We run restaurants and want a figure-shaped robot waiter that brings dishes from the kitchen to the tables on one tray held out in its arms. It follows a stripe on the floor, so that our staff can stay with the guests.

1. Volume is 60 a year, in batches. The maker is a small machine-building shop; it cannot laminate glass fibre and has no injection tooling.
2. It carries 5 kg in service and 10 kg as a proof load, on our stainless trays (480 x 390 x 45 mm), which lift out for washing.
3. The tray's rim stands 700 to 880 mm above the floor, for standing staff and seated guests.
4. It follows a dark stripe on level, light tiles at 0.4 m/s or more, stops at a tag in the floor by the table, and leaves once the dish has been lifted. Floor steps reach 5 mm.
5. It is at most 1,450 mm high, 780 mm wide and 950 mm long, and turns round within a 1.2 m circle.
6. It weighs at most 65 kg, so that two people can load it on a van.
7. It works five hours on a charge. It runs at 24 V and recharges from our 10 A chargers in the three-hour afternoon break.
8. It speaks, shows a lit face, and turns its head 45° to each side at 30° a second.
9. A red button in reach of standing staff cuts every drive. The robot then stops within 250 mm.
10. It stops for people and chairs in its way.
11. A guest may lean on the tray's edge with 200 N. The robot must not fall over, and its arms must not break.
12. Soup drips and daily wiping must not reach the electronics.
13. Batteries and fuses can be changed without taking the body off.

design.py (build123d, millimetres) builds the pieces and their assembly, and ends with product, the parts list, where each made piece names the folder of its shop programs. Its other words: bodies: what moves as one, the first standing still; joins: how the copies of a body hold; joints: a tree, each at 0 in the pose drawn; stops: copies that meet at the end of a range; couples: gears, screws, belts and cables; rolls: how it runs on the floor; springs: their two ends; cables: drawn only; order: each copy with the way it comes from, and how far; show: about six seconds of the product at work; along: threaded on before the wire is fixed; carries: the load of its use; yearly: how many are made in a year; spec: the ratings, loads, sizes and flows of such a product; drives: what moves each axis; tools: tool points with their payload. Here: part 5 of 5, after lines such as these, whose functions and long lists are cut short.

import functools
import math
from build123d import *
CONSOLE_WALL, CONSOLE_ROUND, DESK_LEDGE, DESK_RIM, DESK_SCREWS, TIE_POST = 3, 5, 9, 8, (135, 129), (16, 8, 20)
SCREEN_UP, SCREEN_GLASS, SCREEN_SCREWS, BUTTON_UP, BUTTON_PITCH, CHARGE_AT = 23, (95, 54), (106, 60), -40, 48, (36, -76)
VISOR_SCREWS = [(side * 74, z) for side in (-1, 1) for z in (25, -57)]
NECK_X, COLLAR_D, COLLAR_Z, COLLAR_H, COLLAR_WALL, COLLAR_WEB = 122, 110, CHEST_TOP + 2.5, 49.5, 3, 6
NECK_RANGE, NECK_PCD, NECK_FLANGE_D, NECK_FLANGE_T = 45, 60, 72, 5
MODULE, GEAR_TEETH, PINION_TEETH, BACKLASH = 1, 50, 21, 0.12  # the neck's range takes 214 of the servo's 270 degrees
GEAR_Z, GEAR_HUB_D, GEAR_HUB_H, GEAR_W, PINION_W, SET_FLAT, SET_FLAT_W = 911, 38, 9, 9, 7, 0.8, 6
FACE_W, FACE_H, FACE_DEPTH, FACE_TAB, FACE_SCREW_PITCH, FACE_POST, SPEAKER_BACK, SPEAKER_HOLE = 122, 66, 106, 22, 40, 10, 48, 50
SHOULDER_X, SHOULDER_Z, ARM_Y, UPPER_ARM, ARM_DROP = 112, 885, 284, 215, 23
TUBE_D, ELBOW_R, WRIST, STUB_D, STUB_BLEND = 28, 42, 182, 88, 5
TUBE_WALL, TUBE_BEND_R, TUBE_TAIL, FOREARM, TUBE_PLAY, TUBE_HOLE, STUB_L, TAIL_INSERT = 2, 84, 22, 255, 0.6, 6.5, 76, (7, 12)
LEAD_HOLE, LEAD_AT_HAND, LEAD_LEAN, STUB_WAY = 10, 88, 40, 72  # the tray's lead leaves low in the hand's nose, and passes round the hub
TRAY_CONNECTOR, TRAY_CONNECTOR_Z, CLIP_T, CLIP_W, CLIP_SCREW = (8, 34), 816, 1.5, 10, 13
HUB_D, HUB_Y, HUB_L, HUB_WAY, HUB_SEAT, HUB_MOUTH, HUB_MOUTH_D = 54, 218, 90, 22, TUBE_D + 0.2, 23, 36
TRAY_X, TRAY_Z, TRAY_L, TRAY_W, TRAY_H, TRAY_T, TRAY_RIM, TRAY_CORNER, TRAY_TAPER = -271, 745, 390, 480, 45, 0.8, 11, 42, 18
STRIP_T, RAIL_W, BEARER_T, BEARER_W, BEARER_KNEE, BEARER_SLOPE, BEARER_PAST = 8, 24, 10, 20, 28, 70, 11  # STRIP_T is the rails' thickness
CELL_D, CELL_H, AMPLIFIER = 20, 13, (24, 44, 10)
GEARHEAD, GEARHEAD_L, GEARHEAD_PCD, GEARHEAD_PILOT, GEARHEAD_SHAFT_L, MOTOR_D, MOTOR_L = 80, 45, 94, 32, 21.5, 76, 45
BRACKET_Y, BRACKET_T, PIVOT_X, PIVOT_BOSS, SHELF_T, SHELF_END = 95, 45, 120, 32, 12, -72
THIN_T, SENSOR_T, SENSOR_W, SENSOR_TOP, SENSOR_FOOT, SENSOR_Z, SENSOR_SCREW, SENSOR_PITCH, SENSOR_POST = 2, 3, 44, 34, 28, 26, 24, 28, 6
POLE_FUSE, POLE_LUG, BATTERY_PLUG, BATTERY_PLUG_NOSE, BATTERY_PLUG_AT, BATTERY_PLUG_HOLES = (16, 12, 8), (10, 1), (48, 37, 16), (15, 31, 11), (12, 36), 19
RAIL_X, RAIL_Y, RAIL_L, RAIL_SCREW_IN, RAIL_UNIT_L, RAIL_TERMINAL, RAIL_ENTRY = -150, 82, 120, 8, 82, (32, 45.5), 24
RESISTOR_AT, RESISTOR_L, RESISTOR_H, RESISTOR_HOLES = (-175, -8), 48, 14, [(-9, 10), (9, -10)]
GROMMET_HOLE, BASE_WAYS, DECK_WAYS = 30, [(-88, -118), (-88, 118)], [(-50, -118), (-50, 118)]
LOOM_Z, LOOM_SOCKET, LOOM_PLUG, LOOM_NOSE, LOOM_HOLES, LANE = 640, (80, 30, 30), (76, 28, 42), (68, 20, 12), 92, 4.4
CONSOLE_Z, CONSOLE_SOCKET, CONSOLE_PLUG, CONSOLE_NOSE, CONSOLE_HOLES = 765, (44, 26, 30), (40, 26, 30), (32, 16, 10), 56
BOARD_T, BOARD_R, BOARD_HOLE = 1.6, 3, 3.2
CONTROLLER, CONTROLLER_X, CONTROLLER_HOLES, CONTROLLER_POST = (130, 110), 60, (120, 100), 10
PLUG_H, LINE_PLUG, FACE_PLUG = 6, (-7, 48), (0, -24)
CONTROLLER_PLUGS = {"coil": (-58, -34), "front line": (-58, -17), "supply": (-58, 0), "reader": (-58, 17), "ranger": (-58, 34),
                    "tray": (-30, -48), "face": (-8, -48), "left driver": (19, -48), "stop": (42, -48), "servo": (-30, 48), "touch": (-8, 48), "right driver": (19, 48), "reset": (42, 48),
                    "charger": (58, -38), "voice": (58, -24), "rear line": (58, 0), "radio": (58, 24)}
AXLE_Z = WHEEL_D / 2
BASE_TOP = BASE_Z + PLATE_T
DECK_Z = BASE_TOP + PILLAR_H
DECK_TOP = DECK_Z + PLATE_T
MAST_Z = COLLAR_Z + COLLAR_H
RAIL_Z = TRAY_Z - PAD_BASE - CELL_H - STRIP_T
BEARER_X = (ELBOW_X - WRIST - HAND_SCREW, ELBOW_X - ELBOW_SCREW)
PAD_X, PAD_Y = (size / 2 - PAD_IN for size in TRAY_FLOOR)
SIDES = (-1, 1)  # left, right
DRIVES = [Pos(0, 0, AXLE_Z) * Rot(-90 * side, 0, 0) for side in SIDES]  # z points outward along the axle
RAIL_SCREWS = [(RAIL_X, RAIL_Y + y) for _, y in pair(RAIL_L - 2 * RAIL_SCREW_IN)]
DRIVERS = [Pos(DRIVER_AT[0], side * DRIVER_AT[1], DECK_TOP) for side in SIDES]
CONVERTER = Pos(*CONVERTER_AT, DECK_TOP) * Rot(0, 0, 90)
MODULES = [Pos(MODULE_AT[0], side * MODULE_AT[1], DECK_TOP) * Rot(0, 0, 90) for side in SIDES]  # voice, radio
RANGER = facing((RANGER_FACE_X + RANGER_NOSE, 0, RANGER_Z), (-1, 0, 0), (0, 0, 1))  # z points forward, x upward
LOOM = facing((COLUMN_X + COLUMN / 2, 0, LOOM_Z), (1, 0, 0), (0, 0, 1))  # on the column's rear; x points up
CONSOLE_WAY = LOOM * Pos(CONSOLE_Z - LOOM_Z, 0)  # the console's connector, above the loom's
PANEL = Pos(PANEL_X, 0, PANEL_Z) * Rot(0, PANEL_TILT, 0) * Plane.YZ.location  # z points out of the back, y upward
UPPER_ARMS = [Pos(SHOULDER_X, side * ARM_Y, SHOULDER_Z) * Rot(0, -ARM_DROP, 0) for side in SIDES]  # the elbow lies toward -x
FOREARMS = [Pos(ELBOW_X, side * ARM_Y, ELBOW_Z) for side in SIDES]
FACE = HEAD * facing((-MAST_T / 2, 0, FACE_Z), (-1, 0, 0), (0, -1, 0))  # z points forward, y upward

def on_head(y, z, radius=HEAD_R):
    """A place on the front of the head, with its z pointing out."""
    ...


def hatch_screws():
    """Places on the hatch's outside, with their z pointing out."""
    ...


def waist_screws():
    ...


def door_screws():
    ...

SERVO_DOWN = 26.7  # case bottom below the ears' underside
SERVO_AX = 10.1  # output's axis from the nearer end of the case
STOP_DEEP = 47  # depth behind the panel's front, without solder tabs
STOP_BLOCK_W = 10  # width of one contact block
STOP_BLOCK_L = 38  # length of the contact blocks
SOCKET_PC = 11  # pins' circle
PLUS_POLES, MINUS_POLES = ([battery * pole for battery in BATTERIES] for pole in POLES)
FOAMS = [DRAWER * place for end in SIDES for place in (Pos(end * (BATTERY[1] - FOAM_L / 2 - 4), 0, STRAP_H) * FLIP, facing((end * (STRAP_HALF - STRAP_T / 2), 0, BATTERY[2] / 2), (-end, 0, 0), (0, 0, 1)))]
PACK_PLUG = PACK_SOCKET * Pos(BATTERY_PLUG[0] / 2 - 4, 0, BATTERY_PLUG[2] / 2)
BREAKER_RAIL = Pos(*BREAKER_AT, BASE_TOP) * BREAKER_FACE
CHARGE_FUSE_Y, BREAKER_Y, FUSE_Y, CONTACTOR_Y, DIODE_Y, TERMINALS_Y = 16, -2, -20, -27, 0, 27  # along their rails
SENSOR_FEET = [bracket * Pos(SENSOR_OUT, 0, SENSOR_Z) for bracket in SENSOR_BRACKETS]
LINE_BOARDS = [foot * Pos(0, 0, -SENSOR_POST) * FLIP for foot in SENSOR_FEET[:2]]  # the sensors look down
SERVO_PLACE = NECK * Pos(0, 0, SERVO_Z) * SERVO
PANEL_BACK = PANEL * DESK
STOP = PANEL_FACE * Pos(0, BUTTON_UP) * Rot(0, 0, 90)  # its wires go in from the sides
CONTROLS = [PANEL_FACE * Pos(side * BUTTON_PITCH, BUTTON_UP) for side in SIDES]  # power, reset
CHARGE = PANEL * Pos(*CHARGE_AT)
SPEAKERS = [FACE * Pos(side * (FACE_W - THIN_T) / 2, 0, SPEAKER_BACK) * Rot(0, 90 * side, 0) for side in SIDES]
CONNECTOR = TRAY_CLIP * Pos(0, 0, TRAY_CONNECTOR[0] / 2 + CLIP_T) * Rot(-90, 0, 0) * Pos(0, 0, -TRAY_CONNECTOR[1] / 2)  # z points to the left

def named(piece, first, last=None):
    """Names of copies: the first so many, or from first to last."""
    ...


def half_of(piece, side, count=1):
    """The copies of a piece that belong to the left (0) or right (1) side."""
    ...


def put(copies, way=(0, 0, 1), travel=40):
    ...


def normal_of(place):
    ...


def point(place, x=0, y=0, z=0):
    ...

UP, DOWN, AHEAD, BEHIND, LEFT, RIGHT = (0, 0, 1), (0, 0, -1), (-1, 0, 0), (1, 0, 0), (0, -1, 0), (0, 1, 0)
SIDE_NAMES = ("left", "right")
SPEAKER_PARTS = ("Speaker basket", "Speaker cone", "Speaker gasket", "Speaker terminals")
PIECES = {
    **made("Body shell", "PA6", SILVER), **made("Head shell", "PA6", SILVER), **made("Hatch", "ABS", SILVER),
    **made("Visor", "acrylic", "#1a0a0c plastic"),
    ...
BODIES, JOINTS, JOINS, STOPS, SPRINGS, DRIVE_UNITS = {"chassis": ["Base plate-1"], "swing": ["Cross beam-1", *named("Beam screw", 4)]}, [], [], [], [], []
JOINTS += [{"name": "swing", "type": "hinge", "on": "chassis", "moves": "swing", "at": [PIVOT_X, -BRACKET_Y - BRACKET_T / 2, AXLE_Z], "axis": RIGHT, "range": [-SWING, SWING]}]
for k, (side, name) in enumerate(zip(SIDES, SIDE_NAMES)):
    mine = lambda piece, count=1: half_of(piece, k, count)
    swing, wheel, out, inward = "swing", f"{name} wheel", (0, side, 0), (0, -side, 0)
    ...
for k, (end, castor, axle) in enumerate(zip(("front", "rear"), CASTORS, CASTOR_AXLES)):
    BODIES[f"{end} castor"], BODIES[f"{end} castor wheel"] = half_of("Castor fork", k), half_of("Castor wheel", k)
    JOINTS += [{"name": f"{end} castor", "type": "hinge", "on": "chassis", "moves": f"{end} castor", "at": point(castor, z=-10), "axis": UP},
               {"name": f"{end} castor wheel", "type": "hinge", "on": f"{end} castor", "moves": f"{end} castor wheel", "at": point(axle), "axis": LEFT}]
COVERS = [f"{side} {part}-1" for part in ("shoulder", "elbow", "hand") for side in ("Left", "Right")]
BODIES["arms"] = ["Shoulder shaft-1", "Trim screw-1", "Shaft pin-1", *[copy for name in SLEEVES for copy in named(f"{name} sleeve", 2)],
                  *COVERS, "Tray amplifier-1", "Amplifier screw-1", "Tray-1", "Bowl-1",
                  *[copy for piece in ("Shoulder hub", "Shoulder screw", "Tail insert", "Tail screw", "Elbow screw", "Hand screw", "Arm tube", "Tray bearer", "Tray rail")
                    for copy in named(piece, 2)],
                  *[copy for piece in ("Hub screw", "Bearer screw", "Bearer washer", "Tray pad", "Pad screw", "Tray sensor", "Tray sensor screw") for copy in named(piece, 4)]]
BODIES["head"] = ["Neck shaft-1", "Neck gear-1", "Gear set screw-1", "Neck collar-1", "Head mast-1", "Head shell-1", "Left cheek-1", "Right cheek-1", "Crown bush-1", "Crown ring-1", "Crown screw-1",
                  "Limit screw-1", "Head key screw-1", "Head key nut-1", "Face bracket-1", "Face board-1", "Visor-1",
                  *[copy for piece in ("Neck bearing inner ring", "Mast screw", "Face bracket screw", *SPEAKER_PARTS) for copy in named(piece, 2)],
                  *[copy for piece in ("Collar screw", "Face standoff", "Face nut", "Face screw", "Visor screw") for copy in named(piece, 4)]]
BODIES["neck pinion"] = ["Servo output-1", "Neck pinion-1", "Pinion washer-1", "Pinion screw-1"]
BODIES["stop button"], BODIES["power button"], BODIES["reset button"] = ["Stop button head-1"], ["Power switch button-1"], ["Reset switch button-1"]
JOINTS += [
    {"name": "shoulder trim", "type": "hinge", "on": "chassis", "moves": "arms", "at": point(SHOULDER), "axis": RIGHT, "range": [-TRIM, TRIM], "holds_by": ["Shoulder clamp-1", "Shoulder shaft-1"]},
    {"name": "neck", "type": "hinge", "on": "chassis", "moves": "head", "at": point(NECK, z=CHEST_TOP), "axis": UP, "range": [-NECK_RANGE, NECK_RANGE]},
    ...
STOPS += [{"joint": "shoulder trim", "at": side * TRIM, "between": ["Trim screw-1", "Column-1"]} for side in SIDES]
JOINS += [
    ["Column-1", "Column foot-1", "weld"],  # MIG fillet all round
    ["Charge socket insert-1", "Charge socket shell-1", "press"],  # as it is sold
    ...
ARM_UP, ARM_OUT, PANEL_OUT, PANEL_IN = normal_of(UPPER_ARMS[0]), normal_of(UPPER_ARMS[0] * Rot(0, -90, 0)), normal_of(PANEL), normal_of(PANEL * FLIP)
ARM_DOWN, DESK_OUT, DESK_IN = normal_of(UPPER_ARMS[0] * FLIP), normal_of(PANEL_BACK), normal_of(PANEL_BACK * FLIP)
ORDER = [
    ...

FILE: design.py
    # The servo goes into mesh at the middle of its travel, with the gear's dimple at the pinion. The controller then finds both stops at low torque, and keeps their middle as zero.
    {"group": "neck drive", "steps": [
        put("Neck plate-1"), put("Neck housing-1"), put(named("Neck housing screw", 4)),
        put(["Neck bearing inner ring-1", "Neck bearing outer ring-1"], DOWN), put(["Neck bearing inner ring-2", "Neck bearing outer ring-2"]), put("Neck shaft-1", UP, 90),
        put("Neck gear-1", DOWN), put("Gear set screw-1", LEFT), put(named("Servo standoff", 4), DOWN),
        {"group": "servo", "steps": [put(["Neck servo-1", "Servo output-1"]), put("Neck pinion-1"), put("Pinion washer-1"), put("Pinion screw-1")]}, put("@servo", DOWN), put(named("Servo screw", 4), DOWN)]},
    {"group": "column", "steps": [
        put("Top deck-1"), {"group": "weldment", "steps": [put("Column foot-1"), put("Column-1")]}, put("@weldment"),
        put(named("Foot bolt", 4)), put(named("Foot nut", 4), DOWN), put(["Loom socket-1", "Loom plug-1"], BEHIND), put("Console socket-1", BEHIND), put(named("Loom screw", 4), BEHIND),
        put(named("Column spacer", 2), LEFT, 50), {"group": "left clamp", "steps": [put("Shoulder clamp-1"), put(named("Clamp dowel", 2), RIGHT)]},
        put("@left clamp", LEFT, 70), put("Shoulder clamp-2", RIGHT), put(named("Clamp bolt", 2), LEFT, 100), put(named("Clamp nut", 2), RIGHT),
        put("@neck drive", UP, 70), put(named("Neck plate screw", 4)), put("Chest seat-1", UP, 90)]},
    put("@column"), put(named("Deck washer", 5, 8), UP, 10), put(named("Deck screw", 5, 8)),
    {"group": "ranger", "steps": [put("Ranger-1"), put("Ranger bracket-1", AHEAD), put(named("Ranger screw", 2), BEHIND), put(named("Ranger boot", 2), AHEAD, 20)]},
    {"group": "shell", "steps": [put("Body shell-1"), put(named("Panel insert", 4), PANEL_OUT, 10), put("@ranger", BEHIND, 300),
                                 *[put(copy, normal_of(place), 10) for copy, place in zip(named("Waist insert", 4) + named("Door insert", 4), waist_screws() + door_screws())],
                                 *[{"put": [f"{side} keeper-1"], "path": [[110, 0, 0], [0, 0, -220]]} for side in ("Left", "Right")]]},
    {"put": ["@shell"], "path": [[0, 0, 250], [20, 0, 0], [0, 0, 760]]}, put(named("Chest washer", 4)), put(named("Chest screw", 4)),
    # The shaft goes in until its pin meets the left clamp.
    {"group": "shaft", "steps": [put("Shoulder shaft-1"), put("Shaft pin-1", BEHIND)]},
    put("@shaft", LEFT, 560), put("Trim screw-1", BEHIND, 50), put(named("Pinch screw", 2), BEHIND, 50),  # the trim screw, a stop, to 10 N m; the pinch screws to 15, once the tray is level
    # Each arm is built on the bench. The left one's lead, its small amplifier plug first, is threaded through each piece while that is still loose and open at both ends:
    #   the hub's cross seat, the cover's tail, the bare tube, the hand's bore and its hole. Its other end lies along the hub and out of the stub, and is plugged in the chest.
    *[{"group": f"{name} arm", "steps": [
        put(half_of("Shoulder hub", k)), put(COVERS[k], out, 110), put(half_of("Tail insert", k), ARM_UP, 80), put(half_of("Arm tube", k), ARM_OUT, 130),
        put(half_of("Shoulder sleeve", k), ARM_UP, 60), put(half_of("Shoulder screw", k) + half_of("Tail screw", k), ARM_UP, 100),
        put(COVERS[2 + k], AHEAD, 310), put(COVERS[4 + k], AHEAD, 90), put(half_of("Elbow sleeve", k) + half_of("Hand sleeve", k), UP, 60)]}
      for k, (name, out) in enumerate(zip(SIDE_NAMES, (LEFT, RIGHT)))],
    put("@left arm", LEFT, 70), put("@right arm", RIGHT, 70), put(named("Hub screw", 4), ARM_DOWN, 80),  # to 20 N m
    {"group": "connector", "steps": [put("Connector clip-1"), put("Tray connector-1", LEFT, 30)]}, put("@connector", BEHIND, 220), put("Clip screw-1", BEHIND, 220),
    *[{"group": f"{name} rail", "steps": [put(half_of("Tray rail", k)), put(half_of("Tray sensor", 1 - k, 2)), put(half_of("Tray sensor screw", 1 - k, 2), DOWN),
                                          put(half_of("Tray pad", 1 - k, 2)), put(half_of("Pad screw", 1 - k, 2))]} for k, name in enumerate(SIDE_NAMES)],
    {"group": "tray carrier", "steps": [
        put("Tray bearer-1"), put("@left rail"), put("@right rail"), put(named("Bearer washer", 2), DOWN), put(named("Bearer screw", 2), DOWN),
        put("Tray bearer-2", DOWN, 80), put(named("Bearer washer", 3, 4), DOWN), put(named("Bearer screw", 3, 4), DOWN), put("Tray amplifier-1"), put("Amplifier screw-1", DOWN)]},
    put("@tray carrier", DOWN, 90), put(named("Elbow screw", 2) + named("Hand screw", 2), UP, 70),
    {"group": "collar", "steps": [put("Neck collar-1"), put("Head mast-1"), put(named("Mast screw", 2), DOWN), put("Head key screw-1", BEHIND), put("Head key nut-1", AHEAD, 15)]},
    put("@collar", UP, 70), put(named("Collar screw", 4)), put("Limit screw-1"),
    {"group": "helmet", "steps": [put("Head shell-1"), *[{"put": [f"{name} cheek-1"], "path": [[20, 0, 0], [0, -side * 50, 0], [-90, 0, 0]]} for side, name in zip(SIDES, ("Left", "Right"))]]},
    put("Crown bush-1"), put("Crown ring-1"), put("@helmet", UP, 330), put("Crown screw-1", UP, 50),
    {"group": "face", "steps": [put("Face bracket-1"), *[put([f"{part}-{k}" for part in SPEAKER_PARTS], UP, 70) for k in (1, 2)], put(named("Face standoff", 4), AHEAD), put(named("Face nut", 4), BEHIND, 10)]},
    put("@face", AHEAD, 170), put(named("Face bracket screw", 2), AHEAD, 20), put("Face board-1", AHEAD, 50), put(named("Face screw", 4), AHEAD), put("Visor-1", AHEAD),
    *[put(copy, normal_of(on_head(y, z)), 15) for copy, (y, z) in zip(named("Visor screw", 4), VISOR_SCREWS)],
    # The console is wired on the bench, down to its plug.
    {"group": "controls", "steps": [
        put("Back panel-1"), put("Touch screen-1", DESK_IN), put(named("Screen screw", 4), DESK_OUT), put(["Stop button body-1", "Stop button head-1"], DESK_OUT),
        put("Stop button nut-1", DESK_IN), put("Stop button contacts-1", DESK_IN),
        *[put([f"{name} switch body-1", f"{name} switch button-1"], DESK_OUT) for name in ("Power", "Reset")], put(["Power switch nut-1", "Reset switch nut-1"], DESK_IN)]},
    {"group": "console", "steps": [put("Console-1"), put([f"Charge socket {part}-1" for part in ("shell", "insert", "pins")], PANEL_IN), put("Charge socket nut-1", PANEL_OUT),
                                   put("@controls", DESK_OUT, 70), put(named("Desk screw", 4), DESK_OUT)]},
    put("Console plug-1", BEHIND, 200), put("@console", PANEL_OUT, 80), put(named("Panel screw", 4), PANEL_OUT),
    # The battery drawer is wired on the bench too, with a fuse on each plus pole before any lead.
    {"group": "drawer", "steps": [
        put("Battery tray-1"), put(named("Strap stud", 4), DOWN, 15), put("Battery-1", UP, 100), put("Battery-2", UP, 100),
        {"group": "strap", "steps": [put("Battery strap-1"), *[put(copy, normal_of(place), 15) for copy, place in zip(named("Battery foam", 4), FOAMS)]]},
        put("@strap", UP, 100), put(named("Strap nut", 4), UP, 15), put("Battery socket-1", BEHIND), put(named("Battery socket screw", 2), BEHIND),
        *[put(half_of(piece, k), way) for k, way in enumerate((AHEAD, BEHIND)) for piece in ("Pole fuse", "Pole fuse screw", "Pole lug", "Pole lug screw")]]},
    put("@drawer", BEHIND, 460), put(named("Drawer screw", 2), UP, 15), {"put": ["Battery plug-1"], "path": [[0, -20, 0], [80, 0, 0]]},
    put("Battery door-1", BEHIND), *[put(copy, normal_of(place), 15) for copy, place in zip(named("Door screw", 4), door_screws())],
    put("Waist cover-1", BEHIND), *[put(copy, normal_of(place), 15) for copy, place in zip(named("Waist screw", 4), waist_screws())],
    put("Hatch-1", AHEAD), *[put(copy, normal_of(place), 15) for copy, place in zip(named("Hatch screw", 4), hatch_screws())],
    put("Tray-1", UP, 70), put("Bowl-1", UP, 70),
]


def cable(d, colour, *corners):
    """Straight runs with round bends. A corner is (x, y, z) on the chassis, or (x, y, z, body)."""
    points, bodies = [Vector(*corner[:3]) for corner in corners], [corner[3] if len(corner) > 3 else "chassis" for corner in corners]
    ways = [(b - a).normalized() for a, b in zip(points, points[1:])]
    through = [(bodies[0], points[0], ways[0])]
    for body, corner, before, after in zip(bodies[1:], points[1:], ways, ways[1:]):
        reach = 3.4 * d * math.tan(math.radians(before.get_angle(after)) / 2)
        through += [(body, corner - before * reach, before), (body, corner + after * reach, after)] if reach > 0.3 else [(body, corner, after)]
    through.append((bodies[-1], points[-1], ways[-1]))
    return {"d": d, "finish": f"{colour} plastic", "through": [[body, [round(v, 2) for v in at], [round(v, 3) for v in way]] for body, at, way in through]}


def rising(x, y, low, high):
    return [(x, y, low), (x, y, high)]


def terminal(end, y, high, aside=0):
    """Up out of a front (-1) or rear (1) terminal on the power rail."""
    return rising(RAIL_X + end * RAIL_TERMINAL[0] + aside, RAIL_Y + y, BASE_TOP + RAIL_TERMINAL[1] - 5, high)


def entry(end, y, reach, aside=0):
    """Out of the outer (1) or inner (-1) end of the breaker or a fuse holder."""
    return [point(BREAKER_RAIL, end * (RAIL_UNIT_L / 2 + x), y, RAIL_ENTRY + aside) for x in (-6, reach)]


def pole_lead(pole, start, high):
    """Sideways out of a fuse or lug, to the line along the drawer."""
    return [point(pole, x, 0, high) for x in (start, DRAWER_LEAD_Y - abs(pole.position.Y))]


def pack_lead(pole, end, reach):
    """Out of the plus (1) or minus (-1) pole of the drawer's socket (-1) or its plug (1)."""
    start = BATTERY_PLUG[0] - BATTERY_PLUG_NOSE[0] if end > 0 else BATTERY_PLUG[0]
    return [point(PACK_PLUG, end * (start + x), -pole * BATTERY_PLUG[2] / 2) for x in (0, reach)]


def resistor_lead(end, reach):
    return [(RESISTOR_AT[0] + end * (RESISTOR_L / 2 + x), RESISTOR_AT[1], BASE_TOP + RESISTOR_H / 2) for x in (0, reach)]


def stop_lead(block, end):
    """Toward the right (-1) or left (1) terminal of the stop button's first (-1) or second (1) contact block."""
    return [point(STOP, block * STOP_BLOCK_W / 2, end * y, z) for y, z in ((29, -61), (29, 8 - STOP_DEEP), (STOP_BLOCK_L / 2 - 5, 8 - STOP_DEEP))]


def servo_lead(y):
    """Toward the servo's outlet."""
    return [point(SERVO_PLACE, x, y, z - SERVO_DOWN) for x, z in ((30, -30), (30, 4), (SERVO_AX, 4))]


def plug(name, high, aside=0):
    """Up out of a plug on the controller."""
    return rising(CONTROLLER_X + CONTROLLER_PLUGS[name][0] + aside, CONTROLLER_PLUGS[name][1], DECK_TOP + CONTROLLER_POST + BOARD_T + PLUG_H, high)


def socket(place, along, box_high, high):
    """Up out of a socket in a cased unit's lid."""
    return rising(*point(place, along)[:2], DECK_TOP + box_high + 1, high)


def base_way(k, x, y, low, high):
    return rising(BASE_WAYS[k][0] + x, BASE_WAYS[k][1] + y, low, high)


def deck_way(k, x, y, low, high):
    return rising(DECK_WAYS[k][0] + x, DECK_WAYS[k][1] + y, low, high)


def lane_place(lane):
    """The loom's sixteen lanes lie four by four."""
    return [LANE * (k - 1.5) for k in divmod(lane, 4)]


def to_loom(lane, *corners):
    """On from the last corner, and up behind the top deck into the loom plug."""
    x, y = lane_place(lane)
    return [*corners, *rising(LOOM_PLUG_X + x, y, corners[-1][2], LOOM_Z - LOOM_PLUG[0] / 2)]


def through_loom(d, colour, lane, below, above):
    """The two halves of a lead that the loom connector parts."""
    x, y = lane_place(lane)
    return [cable(d, colour, *to_loom(lane, *below)), cable(d, colour, *rising(LOOM_SOCKET_X + x, y, LOOM_Z + LOOM_SOCKET[0] / 2, LOOM_Z + 64 - abs(y)), *above)]


def in_console(d, colour, way, ends):
    """Out of the console's plug, round the service loop and past the tie post; its ten ways lie in two rows."""
    y, row = LANE * (way // 2 - 2), LANE * (way % 2)
    return cable(d, colour, (CONSOLE_PLUG_X, y, CONSOLE_Z + row), *rising(LOOP_X[0] + row, y, CONSOLE_Z + row, LOOP_Z + row), (LOOP_X[1] - row, y, LOOP_Z + row),
                 point(PANEL, y, LOOP_TOP + row, -TIE_POST[2] - 6 - row), *ends)


def to_console(d, colour, lane, below, way, ends):
    """The three lengths of a lead that loom connector and console connector part."""
    x, y = lane_place(lane)
    return [*through_loom(d, colour, lane, below, [(LOOM_SOCKET_X + x, y, CONSOLE_Z - CONSOLE_SOCKET[0] / 2)]), in_console(d, colour, way, ends)]


def behind(place, x, y, depth):
    """Toward a terminal that lies depth behind its panel."""
    return [point(place, x, y, -depth - 25), point(place, x, y, -depth)]

def charge_lead(x, y):
    """Over and down to a cup of the charging socket."""
    return [point(CHARGE, x, LOOP_TOP - CHARGE_AT[1], -38), *behind(CHARGE, x, y, 13)]


def neck_way(y, aside):
    """Past the console's connector and the shoulder shaft, and up the hollow neck, where the lead twists about the axis."""
    return [*rising(LOOM_SOCKET_X - 4, aside, LOOM_Z + 88, CONSOLE_Z + 25), *rising(NECK_X + 15, y, 835, 893), (NECK_X, y, GEAR_Z - 1), (NECK_X, y, MAST_Z + 20, "head")]


def on(body, *corners):
    return [(*corner, body) for corner in corners]


DRAWER_LEAD_Y, PACK_LEAD_Y, UNDER_DECK = 104, -166, DECK_Z - 10
LINE_PLUGS = [point(board, *LINE_PLUG, -PLUG_H) for board in LINE_BOARDS]
LOOM_SOCKET_X, LOOM_PLUG_X, CONSOLE_PLUG_X = point(LOOM, z=17)[0], point(LOOM, z=LOOM_SOCKET[2] + 27)[0], point(CONSOLE_WAY, z=CONSOLE_SOCKET[2] + CONSOLE_PLUG[2])[0]
LOOP_X, LOOP_Z, LOOP_TOP = (168, 205), 630, -38
RANGER_LEAD, AMPLIFIER_Z = point(RANGER, -26, 0, -4), RAIL_Z + AMPLIFIER[2] / 2
LEFT_ARM, LEAD_R, TRAY_LEAD_X = UPPER_ARMS[0], (HUB_D + STUB_WAY) / 4, BEARER_X[0] - BEARER_W / 2 - 2
HAND_HOLE = FOREARMS[0] * Pos(-WRIST - LEAD_AT_HAND, 0) * Rot(LEAD_LEAN, 0, 0)
MAKE_Y, BREAK_Y, COIL_Y = (CONTACTOR_Y + 12 * k for k in (-1, 0, 1))  # the contactor's NO contact, its NC contact and its coil, each from front to rear
MINUS_Y = [TERMINALS_Y + 9 * (k - 1.5) for k in range(4)]
# Rails and what they feed:
#   Battery, 24 V, 20 Ah: two blocks in series, each with a 30 A fuse bolted on its plus pole > the drawer's connector > the 20 A breaker, all in 4 mm2.
#     All returns meet on the terminal block's one bar, and a 4 mm2 wire ties it to the chassis, so that a short to the chassis blows a fuse.
#   Drive, 24 V, 2 x 8 A peak: breaker > contactor's NO > both motor drivers (1.5 mm2) > gear motors (three phases and Hall sensors in one cable).
#     When the contactor drops, its NC puts the drivers' bus on the brake resistor: the motors feed it through the drivers' diodes, and stop the robot in about 0.15 m.
#   Control, 24 V, 5 A: breaker > fuse > power switch > converter and the switch's lamp, and > stop button's first block > the controller's relay > contactor coil.
#   Logic, 5 V, 6 A: converter > controller, whose plugs, each behind a resettable fuse, feed and read face, touch screen, voice player with both speakers, radio,
#     both line boards, tag reader, ranger, tray amplifier with its four cells and both drivers' signal inputs; one more reads the reset switch.
#   Neck, 5 V, 0.7 A at work and 2.6 A stalled: controller's resettable 1 A fuse, which trips at 1.8 > stop button's second block > servo; so the stop button cuts all three drives.
#     The servo reports position and current on its signal wire, and goes limp after 2 s of overload.
#   Charge, 29 V, 10 A: socket > blocking diode > 15 A fuse, next to the breaker > the breaker's battery side (2.5 mm2), so that the socket's pins are dead without the charger,
#     and an open breaker isolates the robot with it. The charger's plug joins the third pin to minus, which holds the controller's relay off: plugged in, the robot cannot drive.
#   Every lead between chassis and upper body passes the loom connector, on 32 of its poles, and every lead to the console its own connector, on 16.
#   The leads are tied to drawer, decks, column and console; the ties are left off
# The robot drives forward only, the way its ranger looks; the rear line board gives its heading on the stripe.
CABLES = [
    cable(4.4, "black", *pole_lead(PLUS_POLES[0], POLE_FUSE[0] / 2, POLE_FUSE[2] / 2), *pole_lead(MINUS_POLES[1], POLE_LUG[0], 3)[::-1]),
    cable(4.4, "red", *pole_lead(PLUS_POLES[1], POLE_FUSE[0] / 2, POLE_FUSE[2] / 2), *pack_lead(1, -1, 62)[::-1]),
    cable(4.4, "black", *pole_lead(MINUS_POLES[0], POLE_LUG[0], 3), *pack_lead(-1, -1, 64)[::-1]),
    cable(4.4, "red", *pack_lead(1, 1, 51), (165, PACK_LEAD_Y, 181), (-120, PACK_LEAD_Y, 181), *entry(1, BREAKER_Y, 37, -2.5)[::-1]),
    cable(4.4, "black", *pack_lead(-1, 1, 51), (165, PACK_LEAD_Y, 165), (-110, PACK_LEAD_Y, 165), (-107, 76, 208), *terminal(1, MINUS_Y[0], 208)[::-1]),
    cable(4.4, "green", *terminal(-1, MINUS_Y[2], 202), *rising(*RAIL_SCREWS[1], BASE_TOP + 6, 202)[::-1]),
    cable(3.4, "red", *entry(-1, BREAKER_Y, 14, 2.5), (-182, -29, 198), *terminal(-1, MAKE_Y, 198)[::-1]),
    cable(2.4, "red", *entry(-1, BREAKER_Y, 10, -2.5), *entry(-1, FUSE_Y, 10, -2.5)[::-1]),
    cable(3.4, "red", *entry(1, BREAKER_Y, 4, 3), *[entry(1, y, 29, 3)[1] for y in (BREAKER_Y - 7, CHARGE_FUSE_Y + 7)], *entry(1, CHARGE_FUSE_Y, 4, 3)[::-1]),
    cable(3, "red", *entry(-1, CHARGE_FUSE_Y, 14, -2), (-164, -33, 216), *terminal(-1, DIODE_Y, 216)[::-1]),
    *[cable(3, colour, *terminal(1, y, high, aside), *corners, *deck_way(k, *way, high, 295 + lane), (-12, SIDES[k] * 116, 295 + lane), *socket(DRIVERS[k], lane / 2, 24, 295 + lane)[::-1])
      for k, colour, y, aside, high, corners, way, lane in (
          (0, "red", MAKE_Y + 0.8, -1.6, UNDER_DECK, [(-120, -113, UNDER_DECK)], (-7, 5), -4),
          (0, "black", MINUS_Y[1], 0, UNDER_DECK + 4, [(-110, y, UNDER_DECK + 4) for y in (88, -118)], (-6, 0), 0),
          (1, "red", MAKE_Y + 0.8, 1.6, UNDER_DECK, [(-100, 109, UNDER_DECK)], (-2, -8), -4),
          (1, "black", MINUS_Y[2], 0, UNDER_DECK, [], (-7, -3), 0))],
    cable(2.4, "red", *terminal(1, MAKE_Y - 2, 208), *terminal(-1, BREAK_Y, 208)[::-1]),
    cable(2.4, "red", *terminal(1, BREAK_Y, 190), (-108, 43, 190), (-139, RESISTOR_AT[1], 190), *resistor_lead(1, 12)[::-1]),
    cable(2.4, "black", *resistor_lead(-1, 14), (-200, 100, 192), *terminal(-1, MINUS_Y[3], 192)[::-1]),
    *[cable(7, "grey", *on("swing", point(DRIVES[k], -MOTOR_D / 2 - 6, 0, BRACKET_Y - GEARHEAD_L - 15)), (BASE_WAYS[k][0] + 4, side * 35, AXLE_Z), *base_way(k, 4, side * 5, AXLE_Z, 160),
            *deck_way(k, 3, side * 6, 195, 287), *socket(DRIVERS[k], -29, 24, 287)[::-1]) for k, side in enumerate(SIDES)],
    *[cable(4, "grey", *plug(f"{name} driver", 279), *socket(DRIVERS[k], 29, 24, 279)[::-1]) for k, name in enumerate(SIDE_NAMES)],

    *to_console(2.4, "red", 12, [*entry(1, FUSE_Y, 12), *rising(-118, -141, 145, 216), *deck_way(0, -5, -6, 216, 278), (-25, -60, 305)], 0, behind(CONTROLS[0], -5.5, 0, 36)),
    *to_console(2.4, "orange", 13, [*socket(CONVERTER, -17, 22, 277), (-40, -2.2, 301)], 1, behind(CONTROLS[0], 0, 0, 36)),
    cable(1.6, "orange", *[point(CONTROLS[0], *at) for at in ((0, 0, -36), (8, 0, -56), (8, 14, -56), (0, 5.5, -36))]),
    cable(1.6, "black", *behind(CONTROLS[0], 0, -5.5, 36)[::-1], *[point(PANEL, x, -48, -10) for x in (-44, 46)], point(CHARGE, 10, 28, -38), *behind(CHARGE, 4.8, 2.75, 13)),
    cable(2.4, "black", *terminal(-1, MINUS_Y[1], 212), (-120, -13, 275), *socket(CONVERTER, -13, 22, 275)[::-1]),
    cable(4, "red", *socket(CONVERTER, 15, 22, 281), *plug("supply", 281)[::-1]),
    cable(2.4, "orange", *behind(CONTROLS[0], 0, 0, 36)[::-1], *stop_lead(-1, 1)),
    *to_console(2.4, "yellow", 9, plug("stop", 289), 4, stop_lead(-1, -1)),
    cable(2.4, "yellow", *terminal(1, COIL_Y, 271), *plug("coil", 271)[::-1]),
    cable(2.4, "black", *terminal(-1, COIL_Y, 196, -2), *terminal(-1, MINUS_Y[0], 196, -2)[::-1]),
    *to_console(3.4, "grey", 10, plug("reset", 289), 6, behind(CONTROLS[1], 0, 0, 36)),
    *to_console(3, "red", 14, [*terminal(1, DIODE_Y, 274), (-50, 66, 307)], 8, charge_lead(-4.8, 2.75)),
    *to_console(3, "black", 15, [*terminal(1, MINUS_Y[3], UNDER_DECK), *deck_way(1, -6, 4, UNDER_DECK, 274), (-30, 72, 313)], 9, charge_lead(4.8, 2.75)),
    *to_console(1.6, "blue", 8, plug("charger", 277), 7, charge_lead(0, -SOCKET_PC / 2)),

    cable(4, "grey", *rising(*LINE_PLUGS[0][:2], LINE_PLUGS[0][2], 80), *base_way(1, 1, -7, 104, 155), *deck_way(1, 7, -4, 190, 275), *plug("front line", 275)[::-1]),
    cable(4, "grey", *rising(*LINE_PLUGS[1][:2], LINE_PLUGS[1][2], 80), (85, 0, 110), (-55, 0, 110), *base_way(0, 1, 7, 110, 155), *deck_way(0, 7, 4, 190, 268), (-10, -58, 268), *plug("rear line", 268)[::-1]),
    cable(4, "grey", *rising(*point(SENSOR_FEET[2], 20)[:2], SENSOR_Z, 80), (-145, 116, 104), *base_way(1, -5, -2, 104, 175), *deck_way(1, 1, -2, 205, 269), *plug("reader", 269)[::-1]),
    cable(4, "grey", *to_loom(6, *plug("ranger", 285))),
    cable(4, "grey", *rising(LOOM_SOCKET_X, 0, 425, LOOM_Z - LOOM_SOCKET[0] / 2)[::-1], (LOOM_SOCKET_X, 34, 372), (RANGER_LEAD[0], 34, 372), (RANGER_LEAD[0], 0, 372), RANGER_LEAD),
    cable(4, "grey", *plug("voice", 271), *socket(MODULES[0], -11.5, 14, 271)[::-1]),
    cable(4, "grey", *plug("radio", 271), *socket(MODULES[1], 0, 14, 271)[::-1]),
    *to_console(4, "grey", 11, plug("touch", 281), 3, behind(PANEL_BACK, 0, SCREEN_UP, 16)),
    *through_loom(2.8, "orange", 4, plug("servo", 293, 1.3), [(LOOM_SOCKET_X + 10, -30, LOOM_Z + 88), *servo_lead(-0.8)]),
    *to_console(1.6, "red", 5, plug("servo", 287, -2.5), 5, stop_lead(1, -1)),
    in_console(1.6, "red", 2, stop_lead(1, 1)),
    cable(1.6, "red", *rising(LOOM_SOCKET_X + 8, -8, CONSOLE_Z + CONSOLE_SOCKET[0] / 2, CONSOLE_Z + 34), (point(SERVO_PLACE, 30, 1.4)[0], -18, 812), *servo_lead(1.4)),
    *through_loom(4, "grey", 1, plug("face", 281), [*neck_way(0, -19), *on("head", point(FACE, *FACE_PLUG, FACE_DEPTH - 30), point(FACE, *FACE_PLUG, FACE_DEPTH + FACE_POST - PLUG_H))]),
    *[half for k, side in enumerate(SIDES) for half in through_loom(2.4, "white", 2 * k, socket(MODULES[0], 11.5 + 2 * side, 14, 295 - 2 * side),
                                                                   [*neck_way(side * 4, side * 25), *on("head", *[point(SPEAKERS[1 - k], 0, -18.5, z) for z in (-30, -10.5)])])],
    *through_loom(2.4, "black", 3, plug("tray", 297), [point(CONNECTOR, x, 0, z) for x, z in ((-90, -17), (0, -17), (0, 0))]),
    cable(2.4, "black", *[point(CONNECTOR, x, 0, TRAY_CONNECTOR[1] + z) for x, z in ((0, 0), (0, 20), (-40, 70))], *on(
        "arms", point(LEFT_ARM, LEAD_R, 125), point(LEFT_ARM, LEAD_R, 8), point(LEFT_ARM, -UPPER_ARM, 8), point(FOREARMS[0], 12 - FOREARM, 8), point(HAND_HOLE, z=-6), point(HAND_HOLE, z=-40),
        (TRAY_LEAD_X, 41 - ARM_Y, RAIL_Z + 28), (TRAY_LEAD_X, 52 - ARM_Y, RAIL_Z - 3), (TRAY_LEAD_X, -60, RAIL_Z - 3),
        *[(BEARER_X[0] - AMPLIFIER[0] / 2 - x, y, AMPLIFIER_Z) for x, y in ((16, -25), (16, 0), (0, 0))])),
    *[cable(2, "black", *on("arms", (TRAY_X + i * (PAD_X - CELL_D / 2), j * PAD_Y, RAIL_Z + STRIP_T + 3), (BEARER_X[0] + 4 * i, j * PAD_Y, RAIL_Z + STRIP_T + 3),
                            *[(BEARER_X[0] + 4 * i, j * y, AMPLIFIER_Z) for y in (PAD_Y - 60, AMPLIFIER[1] / 2)])) for i in SIDES for j in SIDES],
]

product = {
    "name": "Restaurant waiter robot",
    "yearly": 60,
    "pieces": PIECES,
    "bodies": BODIES,
    "joins": JOINS,
    "joints": JOINTS,
    "stops": STOPS,
    "springs": SPRINGS,
    "couples": [{"follows": "neck pinion", "drive": "neck", "ratio": -GEAR_TEETH / PINION_TEETH, "between": ["Neck pinion-1", "Neck gear-1"]}],
    "drives": [*[{"joint": f"{name} wheel", "by": half_of("Gearmotor", k) + half_of("Gearmotor shaft", k), "rated": 5, "peak": 10, "speed": 360} for k, name in enumerate(SIDE_NAMES)],
               {"joint": "neck", "by": ["Neck servo-1", "Servo output-1"], "rated": 1, "peak": 4, "speed": 30}],
    "rolls": {"along": AHEAD, "wheels": [["left wheel", "Wheel tyre-1"], ["right wheel", "Wheel tyre-2"], ["front castor wheel", "Castor wheel-1"], ["rear castor wheel", "Castor wheel-2"]]},
    "tools": [{"on": "Tray-1", "at": [TRAY_X, 0, TRAY_Z + TRAY_T], "payload_kg": 5}],
    "carries": [{"on": ["Tray-1"], "newtons": 100}],
    "cables": CABLES,
    "order": ORDER,
    "show": [{"move": {"roll": 700}, "seconds": 2}, {"move": {"neck": NECK_RANGE}, "seconds": 1.5}, {"light": True, "seconds": 0.5},
             {"move": {"neck": -NECK_RANGE}, "seconds": 3}, {"move": {"neck": 0, "roll": 1200}, "seconds": 1.5}],
    "spec": {"size": [839, 688, 1297], "grams": 53000, "volts": 24, "watts": 60, "run_hours": 5},
}
